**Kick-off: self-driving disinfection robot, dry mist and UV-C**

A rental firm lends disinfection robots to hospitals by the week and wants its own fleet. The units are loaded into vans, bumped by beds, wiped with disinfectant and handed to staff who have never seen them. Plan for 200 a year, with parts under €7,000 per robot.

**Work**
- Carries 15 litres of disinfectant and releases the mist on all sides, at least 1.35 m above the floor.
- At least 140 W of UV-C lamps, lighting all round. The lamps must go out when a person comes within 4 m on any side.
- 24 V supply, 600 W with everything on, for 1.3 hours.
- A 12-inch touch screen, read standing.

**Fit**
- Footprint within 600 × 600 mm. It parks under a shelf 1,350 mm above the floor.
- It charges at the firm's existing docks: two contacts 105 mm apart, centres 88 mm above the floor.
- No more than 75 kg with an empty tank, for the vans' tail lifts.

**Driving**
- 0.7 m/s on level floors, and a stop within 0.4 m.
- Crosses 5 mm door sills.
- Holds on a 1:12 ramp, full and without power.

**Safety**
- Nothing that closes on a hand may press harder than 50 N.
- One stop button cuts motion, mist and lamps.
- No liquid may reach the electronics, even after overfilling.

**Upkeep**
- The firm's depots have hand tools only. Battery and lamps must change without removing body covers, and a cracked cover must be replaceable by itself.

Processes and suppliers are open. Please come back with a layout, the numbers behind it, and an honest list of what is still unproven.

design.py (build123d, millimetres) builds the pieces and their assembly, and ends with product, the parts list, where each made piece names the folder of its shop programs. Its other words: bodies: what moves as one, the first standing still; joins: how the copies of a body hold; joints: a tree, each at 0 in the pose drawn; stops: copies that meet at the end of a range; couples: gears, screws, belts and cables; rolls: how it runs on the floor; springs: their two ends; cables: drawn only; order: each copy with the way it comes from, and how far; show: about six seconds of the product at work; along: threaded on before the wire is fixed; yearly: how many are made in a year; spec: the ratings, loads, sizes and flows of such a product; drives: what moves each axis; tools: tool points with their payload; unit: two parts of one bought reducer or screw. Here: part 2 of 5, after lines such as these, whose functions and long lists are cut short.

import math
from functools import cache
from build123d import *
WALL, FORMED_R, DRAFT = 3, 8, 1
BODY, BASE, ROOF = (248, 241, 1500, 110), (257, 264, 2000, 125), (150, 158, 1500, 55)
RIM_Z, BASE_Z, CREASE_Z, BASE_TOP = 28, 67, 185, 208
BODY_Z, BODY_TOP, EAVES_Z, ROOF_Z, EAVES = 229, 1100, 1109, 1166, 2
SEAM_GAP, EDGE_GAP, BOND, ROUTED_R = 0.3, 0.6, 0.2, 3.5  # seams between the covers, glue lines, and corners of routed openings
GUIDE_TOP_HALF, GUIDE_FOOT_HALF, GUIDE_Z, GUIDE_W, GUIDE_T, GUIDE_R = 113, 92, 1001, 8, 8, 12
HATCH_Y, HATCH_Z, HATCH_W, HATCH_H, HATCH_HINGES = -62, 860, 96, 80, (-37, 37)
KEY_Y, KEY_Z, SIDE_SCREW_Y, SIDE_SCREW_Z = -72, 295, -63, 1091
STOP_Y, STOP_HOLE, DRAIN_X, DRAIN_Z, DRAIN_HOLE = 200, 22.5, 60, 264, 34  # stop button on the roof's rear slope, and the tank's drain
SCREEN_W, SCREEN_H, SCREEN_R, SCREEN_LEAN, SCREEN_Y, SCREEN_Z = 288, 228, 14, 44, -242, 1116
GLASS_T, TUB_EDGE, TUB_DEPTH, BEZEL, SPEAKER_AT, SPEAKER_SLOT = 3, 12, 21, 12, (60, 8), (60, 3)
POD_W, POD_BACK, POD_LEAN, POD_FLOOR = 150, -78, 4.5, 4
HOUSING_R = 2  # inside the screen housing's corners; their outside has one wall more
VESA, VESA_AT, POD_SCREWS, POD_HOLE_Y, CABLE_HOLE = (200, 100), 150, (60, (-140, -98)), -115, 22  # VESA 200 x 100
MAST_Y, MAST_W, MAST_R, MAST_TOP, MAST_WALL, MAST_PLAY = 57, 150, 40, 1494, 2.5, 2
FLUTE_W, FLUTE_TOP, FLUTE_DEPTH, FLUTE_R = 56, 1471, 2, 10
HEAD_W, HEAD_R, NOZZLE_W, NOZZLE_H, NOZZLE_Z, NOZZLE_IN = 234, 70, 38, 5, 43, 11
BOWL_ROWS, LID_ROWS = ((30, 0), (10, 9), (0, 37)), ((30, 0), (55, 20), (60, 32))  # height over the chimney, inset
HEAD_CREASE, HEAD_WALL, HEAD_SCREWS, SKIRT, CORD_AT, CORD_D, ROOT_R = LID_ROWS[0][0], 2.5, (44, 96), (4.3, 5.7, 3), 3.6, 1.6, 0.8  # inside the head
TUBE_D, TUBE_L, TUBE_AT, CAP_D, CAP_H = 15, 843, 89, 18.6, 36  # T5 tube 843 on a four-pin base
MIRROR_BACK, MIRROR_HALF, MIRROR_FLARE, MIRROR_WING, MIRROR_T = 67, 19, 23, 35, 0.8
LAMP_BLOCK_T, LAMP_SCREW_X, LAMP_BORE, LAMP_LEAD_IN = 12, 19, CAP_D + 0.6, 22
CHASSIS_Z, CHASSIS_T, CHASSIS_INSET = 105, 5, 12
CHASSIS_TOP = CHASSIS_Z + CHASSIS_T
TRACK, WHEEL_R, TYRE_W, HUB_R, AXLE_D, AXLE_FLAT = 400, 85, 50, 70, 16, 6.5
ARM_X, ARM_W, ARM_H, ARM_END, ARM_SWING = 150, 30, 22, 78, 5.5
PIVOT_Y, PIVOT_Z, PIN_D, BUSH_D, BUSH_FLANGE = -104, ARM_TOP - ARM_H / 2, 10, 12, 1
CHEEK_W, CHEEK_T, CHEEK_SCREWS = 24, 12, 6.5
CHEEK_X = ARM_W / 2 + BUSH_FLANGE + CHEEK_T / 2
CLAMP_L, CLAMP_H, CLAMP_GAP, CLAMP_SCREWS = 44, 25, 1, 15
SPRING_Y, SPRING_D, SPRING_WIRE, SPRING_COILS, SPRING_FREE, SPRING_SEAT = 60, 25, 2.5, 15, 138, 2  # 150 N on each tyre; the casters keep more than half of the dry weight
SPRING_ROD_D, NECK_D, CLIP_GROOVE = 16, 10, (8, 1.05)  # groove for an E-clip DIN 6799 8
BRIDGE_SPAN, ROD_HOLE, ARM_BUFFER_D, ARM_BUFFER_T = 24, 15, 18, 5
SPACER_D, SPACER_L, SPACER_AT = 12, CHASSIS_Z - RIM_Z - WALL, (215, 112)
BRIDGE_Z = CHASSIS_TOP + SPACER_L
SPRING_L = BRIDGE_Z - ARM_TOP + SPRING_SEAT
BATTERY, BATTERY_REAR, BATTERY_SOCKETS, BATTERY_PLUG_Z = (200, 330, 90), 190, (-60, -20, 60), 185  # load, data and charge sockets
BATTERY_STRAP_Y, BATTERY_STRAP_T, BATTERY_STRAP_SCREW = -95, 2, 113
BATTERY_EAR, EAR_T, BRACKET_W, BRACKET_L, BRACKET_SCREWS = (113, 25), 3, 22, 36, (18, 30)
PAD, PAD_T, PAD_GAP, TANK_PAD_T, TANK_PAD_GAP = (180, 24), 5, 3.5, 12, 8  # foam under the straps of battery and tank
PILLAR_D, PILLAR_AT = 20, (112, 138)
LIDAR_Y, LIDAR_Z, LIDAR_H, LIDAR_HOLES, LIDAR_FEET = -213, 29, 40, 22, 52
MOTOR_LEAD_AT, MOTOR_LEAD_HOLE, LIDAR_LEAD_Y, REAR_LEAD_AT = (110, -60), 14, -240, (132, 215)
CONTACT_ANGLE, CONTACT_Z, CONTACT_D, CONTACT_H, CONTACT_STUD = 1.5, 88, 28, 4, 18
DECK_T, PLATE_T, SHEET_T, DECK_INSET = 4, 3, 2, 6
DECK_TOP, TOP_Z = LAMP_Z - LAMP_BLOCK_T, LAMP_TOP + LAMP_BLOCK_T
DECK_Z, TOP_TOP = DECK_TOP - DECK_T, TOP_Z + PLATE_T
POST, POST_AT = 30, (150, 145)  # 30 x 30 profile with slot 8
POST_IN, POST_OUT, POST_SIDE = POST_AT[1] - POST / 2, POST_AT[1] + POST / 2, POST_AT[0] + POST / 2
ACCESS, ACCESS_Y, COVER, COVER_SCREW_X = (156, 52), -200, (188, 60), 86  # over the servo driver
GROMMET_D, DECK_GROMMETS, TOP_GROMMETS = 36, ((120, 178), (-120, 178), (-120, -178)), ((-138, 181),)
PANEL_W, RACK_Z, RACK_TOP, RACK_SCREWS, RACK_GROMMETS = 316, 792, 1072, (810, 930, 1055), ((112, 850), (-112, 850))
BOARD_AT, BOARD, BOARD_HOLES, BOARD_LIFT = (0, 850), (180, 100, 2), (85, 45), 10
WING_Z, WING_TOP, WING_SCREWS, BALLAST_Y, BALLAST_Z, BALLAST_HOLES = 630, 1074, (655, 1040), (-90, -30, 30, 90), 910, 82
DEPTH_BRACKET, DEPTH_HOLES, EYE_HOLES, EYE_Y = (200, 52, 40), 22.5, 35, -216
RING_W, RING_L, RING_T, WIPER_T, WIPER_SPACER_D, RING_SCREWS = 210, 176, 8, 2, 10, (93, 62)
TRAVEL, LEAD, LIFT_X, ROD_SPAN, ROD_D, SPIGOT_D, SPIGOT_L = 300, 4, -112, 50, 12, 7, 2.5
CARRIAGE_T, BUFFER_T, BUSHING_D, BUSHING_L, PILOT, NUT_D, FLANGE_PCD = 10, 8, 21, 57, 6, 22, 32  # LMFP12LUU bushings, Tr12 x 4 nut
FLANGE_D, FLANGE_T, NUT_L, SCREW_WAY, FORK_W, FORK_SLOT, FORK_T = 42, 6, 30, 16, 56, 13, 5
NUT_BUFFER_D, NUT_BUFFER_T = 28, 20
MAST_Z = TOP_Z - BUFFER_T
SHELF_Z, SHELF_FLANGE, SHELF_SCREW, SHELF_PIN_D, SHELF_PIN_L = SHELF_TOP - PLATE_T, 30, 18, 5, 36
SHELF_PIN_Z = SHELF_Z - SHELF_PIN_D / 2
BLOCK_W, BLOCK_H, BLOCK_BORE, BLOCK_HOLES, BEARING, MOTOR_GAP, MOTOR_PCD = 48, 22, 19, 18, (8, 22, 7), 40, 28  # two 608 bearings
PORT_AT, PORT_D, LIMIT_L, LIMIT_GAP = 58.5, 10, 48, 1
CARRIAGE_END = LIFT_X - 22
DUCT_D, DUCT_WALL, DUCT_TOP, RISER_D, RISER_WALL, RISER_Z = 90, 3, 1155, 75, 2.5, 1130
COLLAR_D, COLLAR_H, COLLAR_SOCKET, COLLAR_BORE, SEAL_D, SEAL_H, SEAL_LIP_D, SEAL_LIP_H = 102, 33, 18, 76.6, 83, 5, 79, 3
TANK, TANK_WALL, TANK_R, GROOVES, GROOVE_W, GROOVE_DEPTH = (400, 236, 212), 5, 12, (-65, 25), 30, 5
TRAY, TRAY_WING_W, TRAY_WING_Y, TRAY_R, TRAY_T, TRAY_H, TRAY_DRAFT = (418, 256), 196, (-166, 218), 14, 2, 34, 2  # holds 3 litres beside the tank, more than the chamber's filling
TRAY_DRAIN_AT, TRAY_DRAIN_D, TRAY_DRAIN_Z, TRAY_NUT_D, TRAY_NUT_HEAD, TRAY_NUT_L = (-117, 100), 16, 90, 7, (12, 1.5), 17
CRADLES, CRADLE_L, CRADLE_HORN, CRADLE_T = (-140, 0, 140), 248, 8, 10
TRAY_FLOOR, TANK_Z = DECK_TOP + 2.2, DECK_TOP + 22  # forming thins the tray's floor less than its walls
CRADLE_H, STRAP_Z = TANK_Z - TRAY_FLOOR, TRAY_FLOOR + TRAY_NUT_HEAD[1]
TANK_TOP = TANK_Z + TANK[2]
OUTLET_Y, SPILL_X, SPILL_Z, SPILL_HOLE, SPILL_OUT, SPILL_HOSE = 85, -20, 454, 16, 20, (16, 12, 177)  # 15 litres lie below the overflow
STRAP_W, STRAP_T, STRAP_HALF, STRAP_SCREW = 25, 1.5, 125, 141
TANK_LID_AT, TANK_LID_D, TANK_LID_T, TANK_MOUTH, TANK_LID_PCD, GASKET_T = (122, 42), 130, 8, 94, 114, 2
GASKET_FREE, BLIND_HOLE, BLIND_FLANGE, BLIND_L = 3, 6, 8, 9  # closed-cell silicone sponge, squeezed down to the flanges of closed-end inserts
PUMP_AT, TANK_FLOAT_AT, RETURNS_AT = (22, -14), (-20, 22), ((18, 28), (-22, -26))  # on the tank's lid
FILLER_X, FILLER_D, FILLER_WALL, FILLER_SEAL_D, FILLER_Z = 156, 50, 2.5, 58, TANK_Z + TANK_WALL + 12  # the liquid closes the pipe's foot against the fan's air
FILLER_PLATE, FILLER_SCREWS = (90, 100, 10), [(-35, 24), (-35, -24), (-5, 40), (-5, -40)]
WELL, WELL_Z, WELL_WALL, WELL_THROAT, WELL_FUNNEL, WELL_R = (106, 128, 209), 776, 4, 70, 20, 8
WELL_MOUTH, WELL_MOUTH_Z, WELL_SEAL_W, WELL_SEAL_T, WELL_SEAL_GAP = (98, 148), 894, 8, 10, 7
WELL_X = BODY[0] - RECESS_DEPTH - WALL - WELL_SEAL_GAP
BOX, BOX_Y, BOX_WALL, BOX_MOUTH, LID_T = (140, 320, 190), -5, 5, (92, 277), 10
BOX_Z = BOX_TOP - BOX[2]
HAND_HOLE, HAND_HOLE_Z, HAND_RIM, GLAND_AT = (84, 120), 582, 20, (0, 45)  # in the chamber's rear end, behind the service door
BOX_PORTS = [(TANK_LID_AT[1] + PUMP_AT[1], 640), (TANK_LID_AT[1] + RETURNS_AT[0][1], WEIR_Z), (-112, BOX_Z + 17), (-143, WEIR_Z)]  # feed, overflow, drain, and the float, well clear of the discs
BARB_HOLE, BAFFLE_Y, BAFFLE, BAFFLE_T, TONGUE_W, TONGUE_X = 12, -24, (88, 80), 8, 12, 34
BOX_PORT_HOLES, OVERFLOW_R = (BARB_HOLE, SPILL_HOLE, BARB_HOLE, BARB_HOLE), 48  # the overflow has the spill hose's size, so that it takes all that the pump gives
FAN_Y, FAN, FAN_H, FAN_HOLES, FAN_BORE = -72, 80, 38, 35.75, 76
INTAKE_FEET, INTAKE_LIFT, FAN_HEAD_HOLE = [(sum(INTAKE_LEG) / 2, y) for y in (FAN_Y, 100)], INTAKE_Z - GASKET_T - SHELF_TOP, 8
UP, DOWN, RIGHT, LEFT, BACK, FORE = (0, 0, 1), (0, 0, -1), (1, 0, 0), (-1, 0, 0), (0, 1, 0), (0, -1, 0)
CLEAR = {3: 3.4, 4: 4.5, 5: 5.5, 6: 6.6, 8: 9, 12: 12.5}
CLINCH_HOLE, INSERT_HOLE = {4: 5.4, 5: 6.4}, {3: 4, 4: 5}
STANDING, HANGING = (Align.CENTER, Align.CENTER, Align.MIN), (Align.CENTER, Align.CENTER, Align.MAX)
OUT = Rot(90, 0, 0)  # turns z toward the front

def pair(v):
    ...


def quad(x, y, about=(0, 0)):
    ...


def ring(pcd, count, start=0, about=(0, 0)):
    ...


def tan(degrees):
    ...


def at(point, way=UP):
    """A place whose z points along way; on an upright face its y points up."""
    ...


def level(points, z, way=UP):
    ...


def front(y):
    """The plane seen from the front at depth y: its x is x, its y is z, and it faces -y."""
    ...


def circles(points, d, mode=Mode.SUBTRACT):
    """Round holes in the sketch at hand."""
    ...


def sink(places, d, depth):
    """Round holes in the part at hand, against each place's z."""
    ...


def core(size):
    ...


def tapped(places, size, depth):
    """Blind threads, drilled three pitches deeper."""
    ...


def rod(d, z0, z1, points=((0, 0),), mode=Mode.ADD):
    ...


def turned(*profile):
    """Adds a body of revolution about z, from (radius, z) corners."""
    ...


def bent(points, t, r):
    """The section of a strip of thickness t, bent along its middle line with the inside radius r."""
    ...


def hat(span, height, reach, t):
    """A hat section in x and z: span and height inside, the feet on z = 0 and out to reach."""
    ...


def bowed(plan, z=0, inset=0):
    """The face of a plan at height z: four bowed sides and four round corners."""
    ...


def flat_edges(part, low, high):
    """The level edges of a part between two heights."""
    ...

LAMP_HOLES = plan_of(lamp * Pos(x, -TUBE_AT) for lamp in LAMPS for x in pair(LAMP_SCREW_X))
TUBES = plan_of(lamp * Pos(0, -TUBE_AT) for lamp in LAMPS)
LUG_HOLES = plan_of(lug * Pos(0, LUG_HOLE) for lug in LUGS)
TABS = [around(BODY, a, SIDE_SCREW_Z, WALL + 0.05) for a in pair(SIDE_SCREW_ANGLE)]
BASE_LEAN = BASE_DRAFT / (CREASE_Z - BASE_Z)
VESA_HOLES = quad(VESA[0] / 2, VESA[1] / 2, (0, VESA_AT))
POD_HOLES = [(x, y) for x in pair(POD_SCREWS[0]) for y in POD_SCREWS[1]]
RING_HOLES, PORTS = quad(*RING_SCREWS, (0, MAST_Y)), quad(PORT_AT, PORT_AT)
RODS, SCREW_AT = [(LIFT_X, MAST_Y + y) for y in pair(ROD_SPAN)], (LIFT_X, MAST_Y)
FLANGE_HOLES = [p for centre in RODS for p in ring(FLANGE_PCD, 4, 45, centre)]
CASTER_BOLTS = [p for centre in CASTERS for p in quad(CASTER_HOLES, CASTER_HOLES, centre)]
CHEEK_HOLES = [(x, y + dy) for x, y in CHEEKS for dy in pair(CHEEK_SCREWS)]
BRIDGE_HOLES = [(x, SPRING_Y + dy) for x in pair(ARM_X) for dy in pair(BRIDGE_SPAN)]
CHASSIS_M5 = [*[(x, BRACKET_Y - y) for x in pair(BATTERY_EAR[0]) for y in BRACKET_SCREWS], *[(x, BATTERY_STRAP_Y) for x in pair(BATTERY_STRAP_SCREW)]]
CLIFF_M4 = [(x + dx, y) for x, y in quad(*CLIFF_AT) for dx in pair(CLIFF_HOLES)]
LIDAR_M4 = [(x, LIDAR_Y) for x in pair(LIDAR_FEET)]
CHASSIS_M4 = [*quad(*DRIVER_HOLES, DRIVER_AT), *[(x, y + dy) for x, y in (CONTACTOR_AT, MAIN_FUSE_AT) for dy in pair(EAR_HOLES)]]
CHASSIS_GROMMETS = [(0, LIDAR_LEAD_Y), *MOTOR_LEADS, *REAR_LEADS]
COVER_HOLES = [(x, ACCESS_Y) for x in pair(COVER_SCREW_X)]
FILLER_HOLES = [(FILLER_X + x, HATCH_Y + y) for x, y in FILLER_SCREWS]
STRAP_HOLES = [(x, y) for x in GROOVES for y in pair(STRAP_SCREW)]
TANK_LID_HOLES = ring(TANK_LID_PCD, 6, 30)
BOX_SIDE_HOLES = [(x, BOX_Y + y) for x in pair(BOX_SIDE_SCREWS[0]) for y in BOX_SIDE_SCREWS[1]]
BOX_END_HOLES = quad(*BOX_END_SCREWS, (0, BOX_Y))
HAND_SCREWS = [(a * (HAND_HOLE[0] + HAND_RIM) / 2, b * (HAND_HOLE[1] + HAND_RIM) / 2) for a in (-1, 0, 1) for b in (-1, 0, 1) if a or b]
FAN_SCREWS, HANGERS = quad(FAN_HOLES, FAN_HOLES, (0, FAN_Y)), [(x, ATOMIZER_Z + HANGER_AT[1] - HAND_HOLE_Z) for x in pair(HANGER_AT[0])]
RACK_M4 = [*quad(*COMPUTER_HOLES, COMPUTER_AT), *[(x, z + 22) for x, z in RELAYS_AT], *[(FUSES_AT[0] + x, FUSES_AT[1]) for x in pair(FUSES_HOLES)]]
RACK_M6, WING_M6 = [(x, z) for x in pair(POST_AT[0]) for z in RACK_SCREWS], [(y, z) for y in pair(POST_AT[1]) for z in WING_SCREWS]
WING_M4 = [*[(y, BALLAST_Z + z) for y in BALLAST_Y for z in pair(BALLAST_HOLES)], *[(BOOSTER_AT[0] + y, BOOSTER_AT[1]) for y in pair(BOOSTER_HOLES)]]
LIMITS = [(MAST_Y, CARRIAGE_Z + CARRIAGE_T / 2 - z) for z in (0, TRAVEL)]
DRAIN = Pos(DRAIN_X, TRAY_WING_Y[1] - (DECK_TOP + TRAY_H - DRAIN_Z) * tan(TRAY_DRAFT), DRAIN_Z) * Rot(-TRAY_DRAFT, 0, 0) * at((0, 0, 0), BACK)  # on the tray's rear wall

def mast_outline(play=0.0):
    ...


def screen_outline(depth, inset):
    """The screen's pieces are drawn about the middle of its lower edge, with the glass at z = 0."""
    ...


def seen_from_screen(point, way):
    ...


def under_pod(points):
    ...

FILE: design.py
@cache
def housing_form(inset):
    """The tub behind the glass and the wedge that stands on the roof, or the room in them."""
    foot = seen_from_screen((0, 0, ROOF_Z + (POD_FLOOR if inset else 0)), UP)
    edge_r, root_r = HOUSING_R + WALL - inset, HOUSING_R + inset
    with BuildPart() as pod:
        with BuildSketch(Plane.XY.offset(WALL + 1 - TUB_DEPTH)):
            Rectangle(POD_W - 2 * inset, 3 * SCREEN_H)
        extrude(amount=-100, taper=DRAFT)
        split(bisect_by=foot)
        split(bisect_by=seen_from_screen((0, POD_BACK - inset, ROOF_Z), (0, -1, -tan(POD_LEAN))))
        fillet([e for e in pod.edges() if e.bounding_box().size.Z > 30 and e.center().Y > VESA_AT], 12 - inset)
        fillet([e for e in pod.faces().filter_by(foot)[0].edges() if e.center().Z < -TUB_DEPTH], edge_r)
    knee = TUB_DEPTH - TUB_EDGE
    with BuildPart() as form:
        loft([screen_outline(*row) for row in ((GLASS_T, inset), (TUB_EDGE - 0.41 * inset, inset + 0.3), (TUB_DEPTH - inset, knee + 0.41 * inset))], ruled=True)
        fillet(flat_edges(form, -TUB_DEPTH - 1, -GLASS_T - 1), edge_r)
        slope = Vector(0, ROOF_Z - EAVES_Z, BODY[1] + EAVES - 0.5 - ROOF[1])  # the tub's lower end is cut to the roof
        with Locations(seen_from_screen((0, -ROOF[1], ROOF_Z + 0.4), (0, -slope.Y, slope.Z)).location):
            Box(2 * SCREEN_W, 110, 30, align=(Align.CENTER, Align.MAX, Align.MAX), mode=Mode.SUBTRACT)
        add(pod.part)
        floor = form.faces().filter_by(Plane.XY).sort_by(Axis.Z)[0]
        fillet(floor.inner_wires()[0].edges(), root_r)
    return form.part


def speaker_slot():
    with BuildSketch(Plane.YZ) as slot:
        with Locations((SPEAKER_AT[0], -SPEAKER_AT[1])):
            SlotOverall(*SPEAKER_SLOT)
    return slot.sketch


def housing_moulding():
    with BuildPart() as housing:
        add(housing_form(0))
        add(housing_form(WALL), mode=Mode.SUBTRACT)
        with BuildSketch(Plane.XY.offset(-GLASS_T)):  # the floor ends before it runs out on the roof
            with Locations((0, 12)):
                RectangleRounded(SCREEN_W - 2 * BEZEL, 62, 3, align=(Align.CENTER, Align.MIN))
        extrude(amount=-TUB_DEPTH, mode=Mode.SUBTRACT)
        sink(level(VESA_HOLES, WALL - TUB_DEPTH), CLEAR[4], WALL)
        extrude(speaker_slot(), SCREEN_W, both=True, mode=Mode.SUBTRACT)
    return housing.part


def make_screen_housing():
    with BuildPart() as housing:
        add(housing_moulding())
        sink(under_pod(POD_HOLES), INSERT_HOLE[4], POD_FLOOR)
        sink(under_pod([(0, POD_HOLE_Y)]), CABLE_HOLE, POD_FLOOR)
    return housing.part


def chimney_section():
    with BuildSketch() as section:
        RectangleRounded(MAST_W, MAST_W, MAST_R)
        with BuildSketch(mode=Mode.SUBTRACT) as room:  # screw ports and a pad behind the flute
            RectangleRounded(MAST_W - 2 * MAST_WALL, MAST_W - 2 * MAST_WALL, MAST_R - MAST_WALL)
            circles(PORTS, PORT_D)
            with Locations((0, -MAST_W / 2)):
                RectangleRounded(FLUTE_W + 8, 2 * (MAST_WALL + FLUTE_DEPTH), 2, mode=Mode.SUBTRACT)
            fillet([v for v in room.vertices() if min((Vector(v) - Vector(p)).length for p in PORTS) < PORT_D], 1.5)
        circles(PORTS, core(5))
    return section.sketch


def flute_outline(depth):
    with BuildSketch(front(depth - MAST_W / 2)) as outline:
        with Locations((0, -30 + depth)):
            RectangleRounded(FLUTE_W - 2 * depth, FLUTE_TOP - MAST_Z + 30 - 2 * depth, FLUTE_R - depth, align=(Align.CENTER, Align.MIN))
    return outline.sketch


def make_chimney():
    with BuildPart() as chimney:
        extrude(chimney_section(), MAST_TOP - MAST_Z)
        loft([flute_outline(-1), flute_outline(FLUTE_DEPTH)], ruled=True, mode=Mode.SUBTRACT)
        sink(level(PORTS, MAST_TOP - MAST_Z) + level(PORTS, 0, DOWN), 5, 15)
    return chimney.part


def head_outline(z, inset):
    with BuildSketch(Plane.XY.offset(z)) as outline:
        RectangleRounded(HEAD_W - 2 * inset, HEAD_W - 2 * inset, HEAD_R - 0.8 * inset)
    return outline.sketch


@cache
def head_form(rows, wall=0):
    """The bowl or the lid, from its rim to its flat; with a wall, the room in it."""
    (rim, knee, flat), inward = [Vector(inset, z) for z, inset in rows], math.copysign(1, rows[0][0] - rows[2][0])
    steep, shallow = (Vector(UP).cross(b - a).normalized() * inward for a, b in ((rim, knee), (knee, flat)))
    mitre = lambda a, b: (a + b) * (wall / (1 + a.dot(b)))
    corners = (rim + Vector(wall / steep.X, 0), knee + mitre(steep, shallow), flat + mitre(shallow, Vector(0, inward)))
    land = [] if wall else [rim + Vector(0.03, -1.4 * inward)]  # the rim has no feather edge
    with BuildPart() as form:
        loft([head_outline(p.Y, p.X) for p in (corners[0], *land, *corners[1:])], ruled=True)
        fillet(flat_edges(form, corners[1].Y - 1, corners[1].Y + 1), 6 - wall)
    return form.part


def cone(d, z0, z1, points=((0, 0),), mode=Mode.ADD, draft=DRAFT):
    """A boss or a core pin with draft, d across at its tip z1."""
    with Locations(*level(points, z1, UP if z0 > z1 else DOWN)):
        Cone(d / 2, d / 2 + abs(z1 - z0) * tan(draft), abs(z1 - z0), align=STANDING, mode=mode)


@cache
def bowl_form():
    """The outside of the bowl, with the riser's socket and the screws' wells"""
    with BuildPart() as form:
        add(head_form(BOWL_ROWS))
        cone(RISER_D + 5, 0, -15)
        cone(RISER_D + 0.05, -15, 0, mode=Mode.SUBTRACT, draft=0.6)
        cone(6.6, 0, HEAD_CREASE - HEAD_WALL, quad(*HEAD_SCREWS), Mode.SUBTRACT)
    return form.part


def boss_roots(room):
    """The edges where the head's bosses meet its wall."""
    bosses = [f for f in room.faces() if f.bounding_box().size.X < 15 and f.bounding_box().size.Y < 15]
    return [e for e in room.edges() if sum(any(e.is_same(o) for o in f.edges()) for f in bosses) and abs(e.center().Z - HEAD_CREASE) > 0.1 and e.geom_type != GeomType.LINE]


def make_head_bowl():
    with BuildPart() as bowl:
        add(bowl_form())
        with BuildPart(mode=Mode.SUBTRACT) as room:
            add(head_form(BOWL_ROWS, HEAD_WALL))
            cone(10.6, 0, HEAD_CREASE, quad(*HEAD_SCREWS), Mode.SUBTRACT)
            fillet(boss_roots(room), ROOT_R)
        rod(RISER_D - 2 * RISER_WALL, 0, HEAD_WALL, mode=Mode.SUBTRACT)
        sink(level(PORTS, HEAD_WALL), CLEAR[5], HEAD_WALL)
        sink(level(quad(*HEAD_SCREWS), HEAD_CREASE), CLEAR[3], HEAD_WALL)
    return bowl.part


def make_head_lid():
    screws = quad(*HEAD_SCREWS)
    with BuildPart() as lid:
        add(head_form(LID_ROWS))
        with BuildPart(mode=Mode.SUBTRACT) as room:  # with bosses, and a skirt that drips into the bowl and carries the seal
            add(head_form(LID_ROWS, HEAD_WALL))
            loft([head_outline(HEAD_CREASE, SKIRT[1]), head_outline(LID_ROWS[-1][0], SKIRT[1] + 1)], mode=Mode.INTERSECT)
            cone(7.4, LID_ROWS[-1][0], HEAD_CREASE, screws, Mode.SUBTRACT)
            fillet(boss_roots(room), ROOT_R)
        extrude(head_outline(HEAD_CREASE, SKIRT[0]) - head_outline(HEAD_CREASE, SKIRT[1]), -SKIRT[2])
        sink(level(screws, HEAD_CREASE, DOWN), INSERT_HOLE[3], 7)
        cone(3.4, HEAD_CREASE + 7, HEAD_CREASE + 22, screws, Mode.SUBTRACT)
        with BuildSketch(Plane.XY.offset(NOZZLE_Z - 10)):
            with PolarLocations(HEAD_W / 2 - NOZZLE_IN, 4):
                SlotOverall(NOZZLE_W, NOZZLE_H, rotation=90)
        extrude(amount=16, taper=DRAFT, mode=Mode.SUBTRACT)
    return lid.part


# ---- Lamps. Each is drawn about the centre of its corner, facing the front.
def make_lamp_block():
    with BuildPart() as end:
        with BuildSketch() as outline:
            Polygon(*[(s * (MIRROR_HALF + out * tan(MIRROR_FLARE)), -MIRROR_BACK - out) for s, out in ((1, 0), (-1, 0), (-1, 50), (1, 50))], align=None)
            Circle(BODY[3] - WALL - 0.5, mode=Mode.INTERSECT)
            fillet(outline.vertices(), 1.5)
        extrude(amount=LAMP_BLOCK_T)
        with Locations((0, -TUBE_AT, LAMP_BLOCK_T)):
            CounterSinkHole(LAMP_BORE / 2, LAMP_LEAD_IN / 2, counter_sink_angle=90)
        sink(level([(x, -TUBE_AT) for x in pair(LAMP_SCREW_X)], LAMP_BLOCK_T), 4, LAMP_BLOCK_T)
        tapped([at((0, -MIRROR_BACK, LAMP_BLOCK_T / 2), BACK)], 4, 7)
    return end.part


def make_reflector():
    flare, y = math.radians(MIRROR_FLARE), MIRROR_T / 2 - MIRROR_BACK
    root = MIRROR_HALF + MIRROR_T / 2 * tan(45 - MIRROR_FLARE / 2)
    tip = (root + MIRROR_WING * math.sin(flare), y - MIRROR_WING * math.cos(flare))
    with BuildPart() as reflector:
        extrude(bent([tip, (root, y), (-root, y), (-tip[0], tip[1])], MIRROR_T, 1), TOP_Z - DECK_TOP)
        sink([at((0, MIRROR_T - MIRROR_BACK, z), BACK) for z in (LAMP_BLOCK_T / 2, TOP_Z - DECK_TOP - LAMP_BLOCK_T / 2)], CLEAR[4], MIRROR_T)
    return reflector.part


# ---- Chassis and suspension
def make_chassis_plate():
    with BuildPart() as plate:
        with BuildSketch():
            RectangleRounded(BATTERY[0], BASE[1], 5, align=(Align.CENTER, Align.MIN))  # a tongue leads the battery in, and backs the cover over the contacts
            add(bowed(BASE, 0, BASE_LEAN * (CHASSIS_TOP - BASE_Z) + WALL + SEAM_GAP), mode=Mode.INTERSECT)
            add(bowed(BASE, 0, CHASSIS_INSET))
            with Locations(*[(x, 0) for x in pair(TRACK / 2)]):
                RectangleRounded(TYRE_W + 10, 2 * WHEEL_R + 10, 8, mode=Mode.SUBTRACT)
            with Locations(*[(x, 0) for x in pair(ARM_X + 8)]):
                RectangleRounded(ARM_W + 22, CLAMP_L + 14, 5, mode=Mode.SUBTRACT)
            circles([(x, SPRING_Y) for x in pair(ARM_X)], SPRING_D + 5)
            circles(CHASSIS_GROMMETS, MOTOR_LEAD_HOLE)
            circles([TRAY_DRAIN_AT], TRAY_DRAIN_D + 4)
            circles(quad(*PILLAR_AT), CLEAR[8])
            circles([*CHEEK_HOLES, *BRIDGE_HOLES, *quad(*SPACER_AT)], CLEAR[5])
        extrude(amount=CHASSIS_T)
        sink(level([*CASTER_BOLTS, *CHASSIS_M5], CHASSIS_T), 5, CHASSIS_T)
        sink(level([*CHASSIS_M4, *LIDAR_M4, *CLIFF_M4], CHASSIS_T), 4, CHASSIS_T)
    return plate.part


def arm_side():
    with BuildSketch(Plane.YZ) as side:
        Rectangle(ARM_END - PIVOT_Y, ARM_H, align=(Align.MIN, Align.CENTER))
        Circle(ARM_H / 2)
        fillet(side.vertices().group_by(Axis.X)[-1], 3)
    return side.sketch


ARM_SCREWS = [(0, y - PIVOT_Y) for y in pair(CLAMP_SCREWS)]


def make_suspension_arm():
    """About its pivot. The axle's flat lies on its top."""
    with BuildPart() as arm:
        extrude(arm_side(), ARM_W / 2, both=True)
        sink([at((ARM_W / 2, 0, 0), RIGHT)], BUSH_D, ARM_W)
        chamfer([e for e in arm.edges().filter_by(GeomType.CIRCLE) if abs(e.radius - BUSH_D / 2) < 0.01], 0.4)
        sink(level(ARM_SCREWS, ARM_H / 2), 6, ARM_H)
        sink(level([(0, SPRING_Y - PIVOT_Y)], ARM_H / 2), ROD_HOLE, ARM_H)
        sink(level([(0, SPRING_Y - PIVOT_Y)], ARM_H / 2), SPRING_D + 1, SPRING_SEAT)
    return arm.part


def clamp_side():
    with BuildSketch(Plane.YZ) as side:
        with Locations((0, CLAMP_GAP - AXLE_FLAT)):
            Rectangle(CLAMP_L, CLAMP_H, align=(Align.CENTER, Align.MIN))
        fillet(side.vertices().group_by(Axis.Y)[-1], 1.5)
        with Locations((0, -AXLE_D / 2)):
            SlotCenterToCenter(AXLE_D, AXLE_D, rotation=90, mode=Mode.SUBTRACT)
    return side.sketch


def make_axle_clamp():
    """About the axle."""
    with BuildPart() as clamp:
        extrude(clamp_side(), ARM_W / 2, both=True)
        sink(level([(0, y) for y in pair(CLAMP_SCREWS)], CLAMP_GAP - AXLE_FLAT + CLAMP_H), CLEAR[6], CLAMP_H)
    return clamp.part


def cheek_side():
    with BuildSketch(Plane.YZ) as side:
        Rectangle(CHEEK_W, CHASSIS_Z - PIVOT_Z, align=(Align.CENTER, Align.MIN))
        Circle(CHEEK_W / 2)
    return side.sketch


def make_pivot_cheek():
    with BuildPart() as cheek:
        extrude(cheek_side(), CHEEK_T / 2, both=True)
        sink([at((CHEEK_T / 2, 0, 0), RIGHT)], PIN_D, CHEEK_T)
        chamfer([e for e in cheek.edges().filter_by(GeomType.CIRCLE) if abs(e.radius - PIN_D / 2) < 0.01], 0.4)
        tapped(level([(0, y) for y in pair(CHEEK_SCREWS)], CHASSIS_Z - PIVOT_Z), 5, 13)
    return cheek.part


PIN_GROOVE, PIN_HALF, PIN_FIT = CHEEK_X + CHEEK_T / 2 + 0.1, CHEEK_X + CHEEK_T / 2 + 4, PIN_D - 0.05


def make_pivot_pin():
    with BuildPart() as pin:
        rod(PIN_FIT, -PIN_HALF, PIN_HALF)
        chamfer(pin.edges().filter_by(GeomType.CIRCLE), 0.6)
        for s in pair(1):
            rod(PIN_D + 1, s * PIN_GROOVE, s * (PIN_GROOVE + CLIP_GROOVE[1]), mode=Mode.SUBTRACT)
            rod(CLIP_GROOVE[0], s * PIN_GROOVE, s * (PIN_GROOVE + CLIP_GROOVE[1]))
    return pin.part


def stop_height(face, lever):
    """Where a point of the arm, face over its pivot and lever behind it, stands at the end of the swing."""
    swing = math.copysign(math.radians(ARM_SWING), face)
    return PIVOT_Z + face / math.cos(swing) + lever * math.tan(swing)


BUMP_Z = round(stop_height(ARM_H / 2 - SPRING_SEAT, SPRING_Y - PIVOT_Y + ARM_BUFFER_D / 2), 1)
DROOP_Z = round(stop_height(-ARM_H / 2, SPRING_Y - PIVOT_Y + ARM_BUFFER_D / 2), 1)
SPRING_ROD_L, SPRING_ROD_NECK = BRIDGE_Z - DROOP_Z + ARM_BUFFER_T, BUMP_Z - DROOP_Z + 2 * ARM_BUFFER_T


def make_spring_rod():
    with BuildPart() as guide:
        rod(NECK_D, 0, SPRING_ROD_NECK)
        rod(SPRING_ROD_D, SPRING_ROD_NECK, SPRING_ROD_L)
        chamfer(flat_edges(guide, -1, 1) + flat_edges(guide, SPRING_ROD_L - 1, SPRING_ROD_L + 1), 0.5)
        tapped([at((0, 0, SPRING_ROD_L)), at((0, 0, 0), DOWN)], 6, 14)
    return guide.part


def washer(d, bore, t):
    with BuildPart() as disc:
        with BuildSketch():
            Circle(d / 2)
            Circle(bore / 2, mode=Mode.SUBTRACT)
        extrude(amount=t)
    return disc.part


def make_arm_buffer():
    return washer(ARM_BUFFER_D, NECK_D - 0.3, ARM_BUFFER_T)


def make_suspension_spring():
    return washer(SPRING_D, SPRING_D - 2 * SPRING_WIRE, SPRING_L)


def make_spring_bridge():
    with BuildPart() as bridge:
        with BuildSketch():
            RectangleRounded(ARM_W, 2 * BRIDGE_SPAN + 18, 8)
            circles([(0, y) for y in pair(BRIDGE_SPAN)], CLEAR[5])
            circles([(0, 0)], CLEAR[6])
        extrude(amount=CHASSIS_T)
    return bridge.part


def pillar(d, length, size, depth):
    """A round bar, tapped at both ends."""
    with BuildPart() as bar:
        rod(d, 0, length)
        chamfer(bar.edges().filter_by(GeomType.CIRCLE), 0.5)
        tapped([at((0, 0, length)), at((0, 0, 0), DOWN)], size, depth)
    return bar.part


def stud_pillar(d, length, stud):
    """A round bar with an M5 stud below and an M5 hole above."""
    with BuildPart() as bar:
        turned((0, -stud), (2, -stud), (2.5, 0.5 - stud), (2.5, -2), (1.9, -2), (1.9, 0), (d / 2 - 0.5, 0), (d / 2, 0.5), (d / 2, length - 0.5), (d / 2 - 0.5, length), (0, length))
        tapped([at((0, 0, length))], 5, 14)
    return bar.part


def make_spacer():
    return pillar(SPACER_D, SPACER_L, 5, 14)


def make_base_pillar():
    return pillar(PILLAR_D, DECK_Z - CHASSIS_TOP, 8, 20)


def make_cover_spacer():
    return stud_pillar(SPACER_D, BASE_TOP - WALL - CHASSIS_TOP, 15)


def make_battery_bracket():
    """An angle; y = 0 is the face that the battery's ear is screwed to."""
    middle = PLATE_T / 2
    with BuildPart() as bracket:
        extrude(Plane.YZ * bent([(-BRACKET_L, middle), (-middle, middle), (-middle, BATTERY_EAR[1] + BRACKET_W / 2)], PLATE_T, PLATE_T), BRACKET_W / 2, both=True)
        sink(level([(0, -y) for y in BRACKET_SCREWS], PLATE_T), CLEAR[5], PLATE_T)
        sink([at((0, 0, BATTERY_EAR[1]), BACK)], CLINCH_HOLE[5], PLATE_T)
    return bracket.part


def make_battery_strap():
    with BuildPart() as strap:
        extrude(hat(BATTERY[0] + 2, BATTERY[2] + PAD_GAP, BATTERY_STRAP_SCREW + 8, BATTERY_STRAP_T), 15, both=True)
        sink(level([(x, 0) for x in pair(BATTERY_STRAP_SCREW)], BATTERY_STRAP_T), CLEAR[5], BATTERY_STRAP_T)
    return strap.part


def foam(size, t):
    with BuildPart() as pad:
        with BuildSketch():
            RectangleRounded(*size, 3)
        extrude(amount=t)
    return pad.part


def make_strap_pad():
    return foam(PAD, PAD_T)


def make_lidar_bracket():
    drop = CHASSIS_Z - LIDAR_Z - LIDAR_H
    with BuildPart() as bracket:
        extrude(hat(70, drop - SHEET_T, LIDAR_FEET + 9, SHEET_T), 30, both=True)
        sink(level([(x, 0) for x in pair(LIDAR_FEET)], SHEET_T), CLEAR[4], SHEET_T)
        sink(level(quad(LIDAR_HOLES, LIDAR_HOLES), drop), CLEAR[3], SHEET_T)
        sink(level([(0, 0)], drop), 20, SHEET_T)
    return bracket.part


def make_charge_contact():
    with BuildPart() as contact:
        turned((0, -CONTACT_STUD), (2.4, -CONTACT_STUD), (3, 0.6 - CONTACT_STUD), (3, -2), (2.3, -2), (2.3, 0), (CONTACT_D / 2, 0), (CONTACT_D / 2, CONTACT_H - 2),
               (CONTACT_D / 2 - 2, CONTACT_H), (0, CONTACT_H))
    return contact.part


# ---- Frame
def post_section():
    half = POST / 2
    slot = [(4.1, half + 1), (4.1, half - 2.2), (8.2, half - 2.2), (8.2, half - 5), (4.2, half - 9)]
    with BuildSketch() as section:
        RectangleRounded(POST, POST, 2)
        with PolarLocations(0, 4):
            Polygon(*slot, *[(-x, y) for x, y in slot[::-1]], align=None, mode=Mode.SUBTRACT)
        Circle(core(8) / 2, mode=Mode.SUBTRACT)
    return section.sketch


def make_post():
    with BuildPart() as post:
        extrude(post_section(), TOP_Z - DECK_TOP)
        sink([at((0, 0, TOP_Z - DECK_TOP)), at((0, 0, 0), DOWN)], 8, 22)
        sink([at((0, POST / 2, SHELF_PIN_Z - DECK_TOP), BACK)], SHELF_PIN_D, POST)  # for the pin that the lift deck is set down on
    return post.part


def make_lower_deck():
    with BuildPart() as deck:
        with BuildSketch():
            add(bowed(BODY, 0, DECK_INSET))
            circles([*quad(*POST_AT), *quad(*PILLAR_AT)], CLEAR[8])
            circles(LAMP_HOLES, CLEAR[4])
            circles(TUBES, 12)
            circles(DECK_GROMMETS, GROMMET_D)
            circles([TRAY_DRAIN_AT], TRAY_DRAIN_D + 2)
            with Locations((0, ACCESS_Y)):
                RectangleRounded(*ACCESS, 4, mode=Mode.SUBTRACT)
        extrude(amount=DECK_T)
        sink(level(COVER_HOLES, DECK_T), 4, DECK_T)
        sink(level(LUG_HOLES, DECK_T), 5, DECK_T)
        sink(level(STRAP_HOLES, DECK_T), TRAY_NUT_D, DECK_T)
    return deck.part


def make_access_cover():
    with BuildPart() as cover:
        with BuildSketch():
            RectangleRounded(*COVER, 4)
            circles([(x, 0) for x in pair(COVER_SCREW_X)], CLEAR[4])
        extrude(amount=SHEET_T)
    return cover.part


EYE_SCREWS = [(x, EYE_Y) for x in pair(EYE_HOLES)]


def make_top_plate():
    """Two tabs stand up behind the side shells."""
    with BuildPart() as plate:
        with BuildSketch():
            add(bowed(BODY, 0, DECK_INSET))
            with Locations((0, -BODY[1])):
                RectangleRounded(2 * GUIDE_TOP_HALF + 6, 30, 5, mode=Mode.SUBTRACT)
            with Locations(*[Pos(0, 0, -SIDE_SCREW_Z) * tab for tab in TABS]):
                RectangleRounded(32, 24, 2, mode=Mode.SUBTRACT)
            add(mast_outline(3), mode=Mode.SUBTRACT)
            circles(quad(*POST_AT), CLEAR[8])
            circles(RODS, SPIGOT_D)
            circles(RING_HOLES, CLEAR[5])
            circles([*LAMP_HOLES, *EYE_SCREWS], CLEAR[4])
            circles(TUBES, CAP_D + 2)
            circles(TOP_GROMMETS, GROMMET_D)
        extrude(amount=PLATE_T)
        for tab in TABS:
            root = Pos(0, 0, -SIDE_SCREW_Z) * tab
            extrude(root * (Plane.YZ * bent([(14, PLATE_T / 2), (PLATE_T / 2, PLATE_T / 2), (PLATE_T / 2, BODY_TOP - TOP_Z - 1)], PLATE_T, PLATE_T)), 11, both=True)
        sink([Pos(0, 0, -TOP_Z) * tab * OUT for tab in TABS], CLINCH_HOLE[4], PLATE_T)
        sink(level(LUG_HOLES, PLATE_T), CLINCH_HOLE[5], PLATE_T)
        sink(level([SCREW_AT], PLATE_T), 10, PLATE_T)
    return plate.part


def make_lift_deck():
    """A channel between the posts: the lift stands on it, the mist chamber hangs under it."""
    y = POST_IN - PLATE_T / 2
    with BuildPart() as deck:
        extrude(Plane.YZ * bent([(y, SHELF_FLANGE), (y, PLATE_T / 2), (-y, PLATE_T / 2), (-y, SHELF_FLANGE)], PLATE_T, PLATE_T), POST_SIDE - 1, both=True)
        with BuildSketch():
            with Locations((0, FAN_Y)):
                RectangleRounded(FAN + 7, FAN + 7, 4)
            for points, d in (([(0, MAST_Y)], COLLAR_D + 2), ([(FILLER_X, HATCH_Y)], FILLER_D + 4), ([SCREW_AT], 18), (RODS, SPIGOT_D),
                              ([*INTAKE_FEET, *FILLER_HOLES, *BOX_SIDE_HOLES, *quad(BLOCK_HOLES, BLOCK_HOLES, SCREW_AT)], CLEAR[4])):
                circles(points, d, Mode.ADD)
        extrude(amount=PLATE_T, mode=Mode.SUBTRACT)
        sink([at((x, y, SHELF_SCREW), (0, y / POST_IN, 0)) for x, y in quad(POST_AT[0], POST_IN)], CLEAR[6], PLATE_T)
    return deck.part


def make_electronics_panel():
    """Drawn as seen from the front, with the robot's heights."""
    with BuildPart() as panel:
        with BuildSketch():
            with Locations((0, (RACK_Z + RACK_TOP) / 2)):
                RectangleRounded(PANEL_W + 12, RACK_TOP - RACK_Z, 6)
            for points, d in ((RACK_M6, CLEAR[6]), (RACK_M4, CLINCH_HOLE[4]), (quad(*BOARD_HOLES, BOARD_AT), 4.2), (RACK_GROMMETS, GROMMET_D)):
                circles(points, d)
        extrude(amount=SHEET_T)
    return panel.part


def make_ballast_panel():
    """Drawn as seen from the right, with the robot's heights."""
    with BuildPart() as panel:
        with BuildSketch():
            with Locations((0, (WING_Z + WING_TOP) / 2)):
                RectangleRounded(PANEL_W, WING_TOP - WING_Z, 6)
            for points, d in ((WING_M6, CLEAR[6]), (WING_M4, CLINCH_HOLE[4]), (LIMITS, CLEAR[12])):
                circles(points, d)
        extrude(amount=SHEET_T)
    return panel.part


def make_camera_bracket():
    span, out, height = DEPTH_BRACKET
    with BuildPart() as bracket:
        extrude(hat(span, out, POST_SIDE - 3, SHEET_T), height / 2, both=True)
        sink(level([(x, 0) for x in pair(POST_AT[0])], SHEET_T), CLEAR[6], SHEET_T)
        sink(level([(x, 0) for x in pair(DEPTH_HOLES)], out + SHEET_T), CLEAR[3], SHEET_T)
        sink(level([(0, 0)], out + SHEET_T), 16, SHEET_T)
    return bracket.part


def mast_ring(play, t, hole):
    with BuildPart() as guide:
        with BuildSketch():
            with Locations((0, MAST_Y)):
                RectangleRounded(RING_W, RING_L, 16)
            add(mast_outline(play), mode=Mode.SUBTRACT)
            circles(RING_HOLES, hole)
        extrude(amount=t)
    return guide.part


def make_guide_ring():
    return mast_ring(0.5, RING_T, CLEAR[5])


def make_wiper():
    """Polyester felt, cut under the chimney's size; it floats between guide ring and roof"""
    return mast_ring(-0.3, WIPER_T, WIPER_SPACER_D + 1)


# ---- Head lift
def carriage_outline():
    with BuildSketch() as outline:
        with Locations((0, MAST_Y)):
            RectangleRounded(MAST_W - 4, MAST_W - 6, MAST_R - 10)
        with Locations((CARRIAGE_END, MAST_Y)):
            RectangleRounded(-CARRIAGE_END, MAST_W - 6, 22, align=(Align.MIN, Align.CENTER))
        circles([(0, MAST_Y)], DUCT_D + 16)
    return outline.sketch


MAST_SCREWS = quad(PORT_AT, PORT_AT, (0, MAST_Y))


def make_carriage():
    with BuildPart() as carriage:
        extrude(carriage_outline(), CARRIAGE_T)
        for points, d in ((RODS, BUSHING_D), ([SCREW_AT], SCREW_WAY), (FLANGE_HOLES, 4), (MAST_SCREWS, CLEAR[5])):
            sink(level(points, CARRIAGE_T), d, CARRIAGE_T)
        chamfer([e for e in flat_edges(carriage, -1, 1) if e.is_closed and abs(2 * e.radius - BUSHING_D) < 0.1], 0.5)
    return carriage.part


def make_nut_fork():
    """Keeps the lead nut from turning, by a saddle on the fixed duct. The carriage only lies on the nut's buffer, so the head comes down with no more than its own 32 N."""
    with BuildPart() as fork:
        with BuildSketch() as outline:
            with Locations((-FLANGE_D / 2, 0)):
                Rectangle(-LIFT_X, FORK_W, align=(Align.MIN, Align.CENTER))
            circles([(-LIFT_X, 0)], DUCT_D + 0.6)
            fillet(outline.vertices(), 2)
            Rectangle(-LIFT_X, FORK_SLOT, align=(Align.MIN, Align.CENTER), mode=Mode.SUBTRACT)  # it goes over the screw from the side
            circles([(0, 0)], NUT_D + 0.3)
            circles(ring(FLANGE_PCD, 4, 45), CLEAR[4])
        extrude(amount=FORK_T)
    return fork.part


def make_bearing_block():
    with BuildPart() as housing:
        with BuildSketch():
            RectangleRounded(BLOCK_W, BLOCK_W, 5)
        extrude(amount=BLOCK_H)
        sink([at((0, 0, BLOCK_H))], BEARING[1], 2 * BEARING[2])
        chamfer([e for e in flat_edges(housing, BLOCK_H - 1, BLOCK_H + 1) if e.is_closed], 0.5)
        sink([at((0, 0, BLOCK_H))], BLOCK_BORE, BLOCK_H)
        sink(level(quad(BLOCK_HOLES, BLOCK_HOLES), BLOCK_H), 4, BLOCK_H)
    return housing.part


def make_motor_plate():
    with BuildPart() as plate:
        with BuildSketch():
            RectangleRounded(BLOCK_W + 2, BLOCK_W + 2, 6)
            circles([(0, 0)], 20.3)
            circles(ring(MOTOR_PCD, 4), CLEAR[3])
            circles(quad(BLOCK_HOLES, BLOCK_HOLES), CLEAR[4])
        extrude(amount=PLATE_T)
    return plate.part


def make_lift_buffer():
    return washer(30, ROD_D - 0.4, BUFFER_T)

def make_nut_buffer():
    """Bonded to the nut's flange: a head that is held up and let go lands on it, and not on the screw's bearings."""
    return washer(NUT_BUFFER_D, SCREW_WAY, NUT_BUFFER_T)


# ---- Mist unit
def make_fixed_duct():
    return washer(DUCT_D, DUCT_D - 2 * DUCT_WALL, DUCT_TOP - SHELF_Z + LID_T)


def make_riser_duct():
    return washer(RISER_D, RISER_D - 2 * RISER_WALL, MAST_TOP - RISER_Z)


def make_filler_pipe():
    return washer(FILLER_D, FILLER_D - 2 * FILLER_WALL, WELL_Z + WELL_WALL - FILLER_Z)


@cache
def well_form(inset):
    """A box behind the hatch that narrows to the filler pipe; drawn about the pipe."""
    middle = WELL_X - FILLER_X - WELL[0] / 2
    with BuildPart() as form:
        with BuildSketch(Plane.XY.offset(WELL_R)):
            Rectangle(WELL_THROAT - 2 * WELL_R, WELL_THROAT - 2 * WELL_R)
        for z in (WELL_FUNNEL + WELL_R, WELL[2] - WELL_R):
            with BuildSketch(Plane.XY.offset(z)), Locations((middle, 0)):
                Rectangle(WELL[0] - 2 * WELL_R, WELL[1] - 2 * WELL_R)
        loft(ruled=True)
        offset(amount=WELL_R - inset)
    return form.part


def well_mouth(grow=0.0):
    with BuildSketch() as mouth:
        RectangleRounded(WELL_MOUTH[0] + 2 * grow, WELL_MOUTH[1] + 2 * grow, 7 + grow)
    return mouth.sketch


WELL_FACE = at((WELL_X - FILLER_X, 0, WELL_MOUTH_Z - WELL_Z), RIGHT)


def make_filler_well():
    """Whatever is poured through the hatch runs into the tank. The locked hatch is its lid, so there is no cap to drop."""
    with BuildPart() as well:
        add(well_form(0))
        add(well_form(WELL_WALL), mode=Mode.SUBTRACT)
        extrude(WELL_FACE * well_mouth(), -WELL_WALL - 1, mode=Mode.SUBTRACT)
        sink([at((0, 0, 0), DOWN)], FILLER_D + 2 * BOND, WELL_WALL + 1)
    return well.part


def make_well_gasket():
    with BuildPart() as gasket:
        with BuildSketch():
            add(well_mouth(WELL_SEAL_W))
            add(well_mouth(), mode=Mode.SUBTRACT)
        extrude(amount=WELL_SEAL_T)
    return gasket.part


def make_filler_plate():
    """Welded to the filler pipe and screwed to the lift deck from below: it carries the well."""
    with BuildPart() as plate:
        with BuildSketch():
            with Locations((-5, 0)):
                RectangleRounded(*FILLER_PLATE[:2], 10)
            circles([(0, 0)], FILLER_D + 2 * BOND)
        extrude(amount=FILLER_PLATE[2])
        sink(level(FILLER_SCREWS, 0, DOWN), INSERT_HOLE[4], FILLER_PLATE[2])
    return plate.part


def make_duct_collar():
    """Caps the fixed duct and guides the riser; its lip seal lies in a closed groove."""
    socket, guide, seat, lip, groove = DUCT_D / 2 + 0.05, COLLAR_BORE / 2, SEAL_D / 2, SEAL_LIP_D / 2, COLLAR_H - SEAL_LIP_H
    with BuildPart() as collar:
        turned((socket + 1, 0), (COLLAR_D / 2, 0), (COLLAR_D / 2, COLLAR_H), (lip + 1, COLLAR_H), (lip, COLLAR_H - 1), (lip, groove), (seat, groove), (seat, groove - SEAL_H),
               (guide, groove - SEAL_H), (guide, COLLAR_SOCKET), (socket, COLLAR_SOCKET), (socket, 1))
    return collar.part


@cache
def tank_form(inset):
    length, width, height = TANK
    with BuildPart() as form:
        with Locations((0, 0, height / 2)):
            Box(length - 2 * inset, width - 2 * inset, height - 2 * inset)
        fillet(form.edges(), TANK_R - inset)
        for x in GROOVES:  # grooves for the straps
            rows = [(s * (GROOVE_W / 2 + inset * tan(13) + run), depth) for s, run, depth in ((-1, 12, -1), (-1, 0, GROOVE_DEPTH), (1, 0, GROOVE_DEPTH), (1, 12, -1))]
            with BuildPart(mode=Mode.SUBTRACT):
                with Locations((x, 0, height / 2 + 20)):
                    Box(rows[-1][0] * 2, width + 20, height)
                for dx, depth in rows:
                    with BuildSketch(Plane.YZ.offset(x + dx)):
                        with Locations((0, height / 2 - 20)):
                            RectangleRounded(width - 2 * inset + 4, height + 40 - 2 * (inset + depth), TANK_R - inset)
                loft(ruled=True, mode=Mode.SUBTRACT)
    return form.part


TANK_INSERTS = [(TANK_LID_AT[0] + x, TANK_LID_AT[1] + y) for x, y in TANK_LID_HOLES]
TANK_OUTLET, TANK_SPILL = at((DRAIN_X, OUTLET_Y, 0), DOWN), at((SPILL_X, TANK[1] / 2, SPILL_Z - TANK_Z), BACK)


def make_tank():
    """Rotomoulded; the openings are routed afterwards."""
    with BuildPart() as tank:
        add(tank_form(0))
        add(tank_form(TANK_WALL), mode=Mode.SUBTRACT)
        for points, d in (([TANK_LID_AT], TANK_MOUTH), ([(FILLER_X, HATCH_Y)], FILLER_SEAL_D), (TANK_INSERTS, BLIND_HOLE)):
            sink(level(points, TANK[2]), d, TANK_WALL + 1)
        sink([TANK_OUTLET], BARB_HOLE, TANK_WALL + 1)
        sink([TANK_SPILL], SPILL_HOLE, TANK_WALL + 1)
    return tank.part


@cache
def tray_form(inset):
    """Under the tank, with wings between the posts that reach under the chamber's ends."""
    with BuildPart() as form:
        for z in (inset, TRAY_H + 15):
            grow = (z - TRAY_H) * tan(TRAY_DRAFT) - inset
            with BuildSketch(Plane.XY.offset(z)) as outline:
                RectangleRounded(TRAY[0] + 2 * grow, TRAY[1] + 2 * grow, TRAY_R + grow)
                with Locations((0, sum(TRAY_WING_Y) / 2)):
                    RectangleRounded(TRAY_WING_W + 2 * grow, TRAY_WING_Y[1] - TRAY_WING_Y[0] + 2 * grow, TRAY_R + grow)
                fillet([outline.vertices().sort_by_distance((x, y, 0))[0] for x, y in quad(TRAY_WING_W / 2, TRAY[1] / 2)], TRAY_R - 2 - grow)
        loft(ruled=True)
        fillet(flat_edges(form, -1, TRAY_H), 7 - inset)
    return form.part


TRAY_HOLES = ((level(STRAP_HOLES, TRAY_T + 1), TRAY_NUT_D), (level([TRAY_DRAIN_AT], TRAY_T + 1), TRAY_DRAIN_D + 2 * BOND), ([Pos(0, 0, -DECK_TOP) * DRAIN * Pos(0, 0, 1)], CLEAR[12]))


def make_drip_tray():
    with BuildPart() as tray:
        add(tray_form(0))
        add(Pos(0, 0, TRAY_FLOOR - DECK_TOP - TRAY_T) * tray_form(TRAY_T), mode=Mode.SUBTRACT)
        split(bisect_by=Plane.XY.offset(TRAY_H), keep=Keep.BOTTOM)
        for places, d in TRAY_HOLES:
            sink(places, d, TRAY_T + 2)
    return tray.part


def make_tray_drain():
    """Leads leaks and overfilling past the battery, to the floor."""
    return washer(TRAY_DRAIN_D, TRAY_DRAIN_D - 2 * TRAY_T, TRAY_FLOOR - TRAY_DRAIN_Z)


def make_tank_cradle():
    """Stands across the tray: its horns centre the tank, and liquid passes under it."""
    with BuildPart() as cradle:
        with BuildSketch() as outline:
            Rectangle(CRADLE_L, CRADLE_H + CRADLE_HORN, align=(Align.CENTER, Align.MIN))
            chamfer(outline.vertices().group_by(Axis.Y)[0], 6)
            with Locations((0, CRADLE_H)):
                RectangleRounded(TANK[1] + 2, TANK[2], TANK_R, align=(Align.CENTER, Align.MIN), mode=Mode.SUBTRACT)
            with Locations(*[(x, 0) for x in pair(CRADLE_L / 4)]):
                SlotOverall(40, 16, mode=Mode.SUBTRACT)
        extrude(amount=CRADLE_T)
    return cradle.part


def make_tank_pad():
    return foam(PAD, TANK_PAD_T)


def make_tank_strap():
    with BuildPart() as strap:
        extrude(hat(2 * STRAP_HALF, TANK_TOP - GROOVE_DEPTH + TANK_PAD_GAP - STRAP_Z, STRAP_SCREW + 10, STRAP_T), STRAP_W / 2, both=True)
        sink(level([(x, 0) for x in pair(STRAP_SCREW)], STRAP_T), CLEAR[5], STRAP_T)
    return strap.part


def make_tank_gasket():
    with BuildPart() as gasket:
        with BuildSketch():
            Circle(TANK_LID_D / 2)
            circles([(0, 0)], TANK_MOUTH)
            circles(TANK_LID_HOLES, BLIND_FLANGE + 0.2)
        extrude(amount=GASKET_FREE)
    return gasket.part


def make_tank_lid():
    with BuildPart() as lid:
        with BuildSketch():
            Circle(TANK_LID_D / 2)
            circles([PUMP_AT, TANK_FLOAT_AT], CLEAR[12])
            circles(RETURNS_AT[:1], SPILL_HOLE)
            circles(RETURNS_AT[1:], BARB_HOLE)
        extrude(amount=TANK_LID_T)
        sink(level(TANK_LID_HOLES, TANK_LID_T), CLEAR[4], TANK_LID_T)
    return lid.part


@cache
def chamber_form(inset):
    with BuildPart() as form:
        with Locations((0, 0, BOX[2] / 2)):
            Box(*(size - 2 * inset for size in BOX))
        fillet(form.edges(), 8 - inset)
    return form.part


def chamber_mouth():
    with BuildSketch() as mouth:
        RectangleRounded(*BOX_MOUTH, 10)
    return mouth.sketch


BOX_INSERTS = [(x, y - BOX_Y) for x, y in (*BOX_SIDE_HOLES, *BOX_END_HOLES)]
BOX_BARBS = [at((BOX[0] / 2, y, z), RIGHT) for y, z in BOX_PORTS]
BOX_END = at((0, BOX[1] / 2, HAND_HOLE_Z - BOX_Z), BACK)


def hand_hole(grow=0.0):
    with BuildSketch() as hole:
        RectangleRounded(HAND_HOLE[0] + 2 * grow, HAND_HOLE[1] + 2 * grow, 7 + grow / 4)
    return hole.sketch


def make_mist_chamber():
    with BuildPart() as chamber:
        add(chamber_form(0))
        add(chamber_form(BOX_WALL), mode=Mode.SUBTRACT)
        extrude(Pos(0, 0, BOX[2]) * chamber_mouth(), -BOX_WALL - 1, mode=Mode.SUBTRACT)
        extrude(BOX_END * hand_hole(), -BOX_WALL - 1, mode=Mode.SUBTRACT)
        sink(level(BOX_INSERTS, BOX[2]) + [BOX_END * Pos(p) for p in HAND_SCREWS], BLIND_HOLE, BOX_WALL + 1)
        for barb, d in zip(BOX_BARBS, BOX_PORT_HOLES):
            sink([Pos(0, -BOX_Y, -BOX_Z) * barb], d, BOX_WALL + 1)
    return chamber.part


def make_chamber_gasket():
    with BuildPart() as gasket:
        with BuildSketch():
            RectangleRounded(BOX[0] - 10, BOX[1] - 10, 10)
            add(chamber_mouth(), mode=Mode.SUBTRACT)
            circles(BOX_INSERTS, BLIND_FLANGE + 0.2)
        extrude(amount=GASKET_FREE)
    return gasket.part


def make_cover_gasket():
    with BuildPart() as gasket:
        with BuildSketch():
            add(hand_hole(HAND_RIM))
            add(hand_hole(), mode=Mode.SUBTRACT)
            circles(HAND_SCREWS, BLIND_FLANGE + 0.2)
        extrude(amount=GASKET_FREE)
    return gasket.part


def make_chamber_cover():
    """The atomizer comes out with it, through the service door, once the chamber has drained."""
    with BuildPart() as cover:
        extrude(hand_hole(HAND_RIM), LID_T)
        for points, d in ((HAND_SCREWS, CLEAR[4]), (HANGERS, CLEAR[5]), ([GLAND_AT], 12)):
            sink(level(points, LID_T), d, LID_T)
    return cover.part


def make_chamber_lid():
    with BuildPart() as lid:
        with BuildSketch():
            with Locations((0, BOX_Y)):
                RectangleRounded(*BOX[:2], 12)
            for points, d in (([(0, MAST_Y)], DUCT_D + 2 * BOND), ([(0, FAN_Y)], FAN_BORE)):
                circles(points, d)
            with Locations(*[(x, BAFFLE_Y) for x in pair(TONGUE_X)]):
                Rectangle(TONGUE_W + 0.4, BAFFLE_T + 0.4, mode=Mode.SUBTRACT)
        extrude(amount=LID_T)
        for points, d in (([*BOX_SIDE_HOLES, *BOX_END_HOLES], CLEAR[4]), (FAN_SCREWS, BLIND_HOLE)):
            sink(level(points, LID_T), d, LID_T)
    return lid.part


def make_baffle():
    with BuildPart() as baffle:
        with BuildSketch() as outline:
            Rectangle(*BAFFLE, align=(Align.CENTER, Align.MAX))
            fillet(outline.vertices().group_by(Axis.Y)[0], 8)
            with Locations(*[(x, 0) for x in pair(TONGUE_X)]):
                Rectangle(TONGUE_W, LID_T - 2, align=(Align.CENTER, Align.MIN))
        extrude(amount=BAFFLE_T)
    return baffle.part


def make_fan_gasket():
    with BuildPart() as gasket:
        with BuildSketch():
            RectangleRounded(FAN + 6, FAN + 6, 4)
            circles([(0, 0)], FAN_BORE)
            circles(quad(FAN_HOLES, FAN_HOLES), BLIND_FLANGE + 0.2)
        extrude(amount=GASKET_FREE)
    return gasket.part
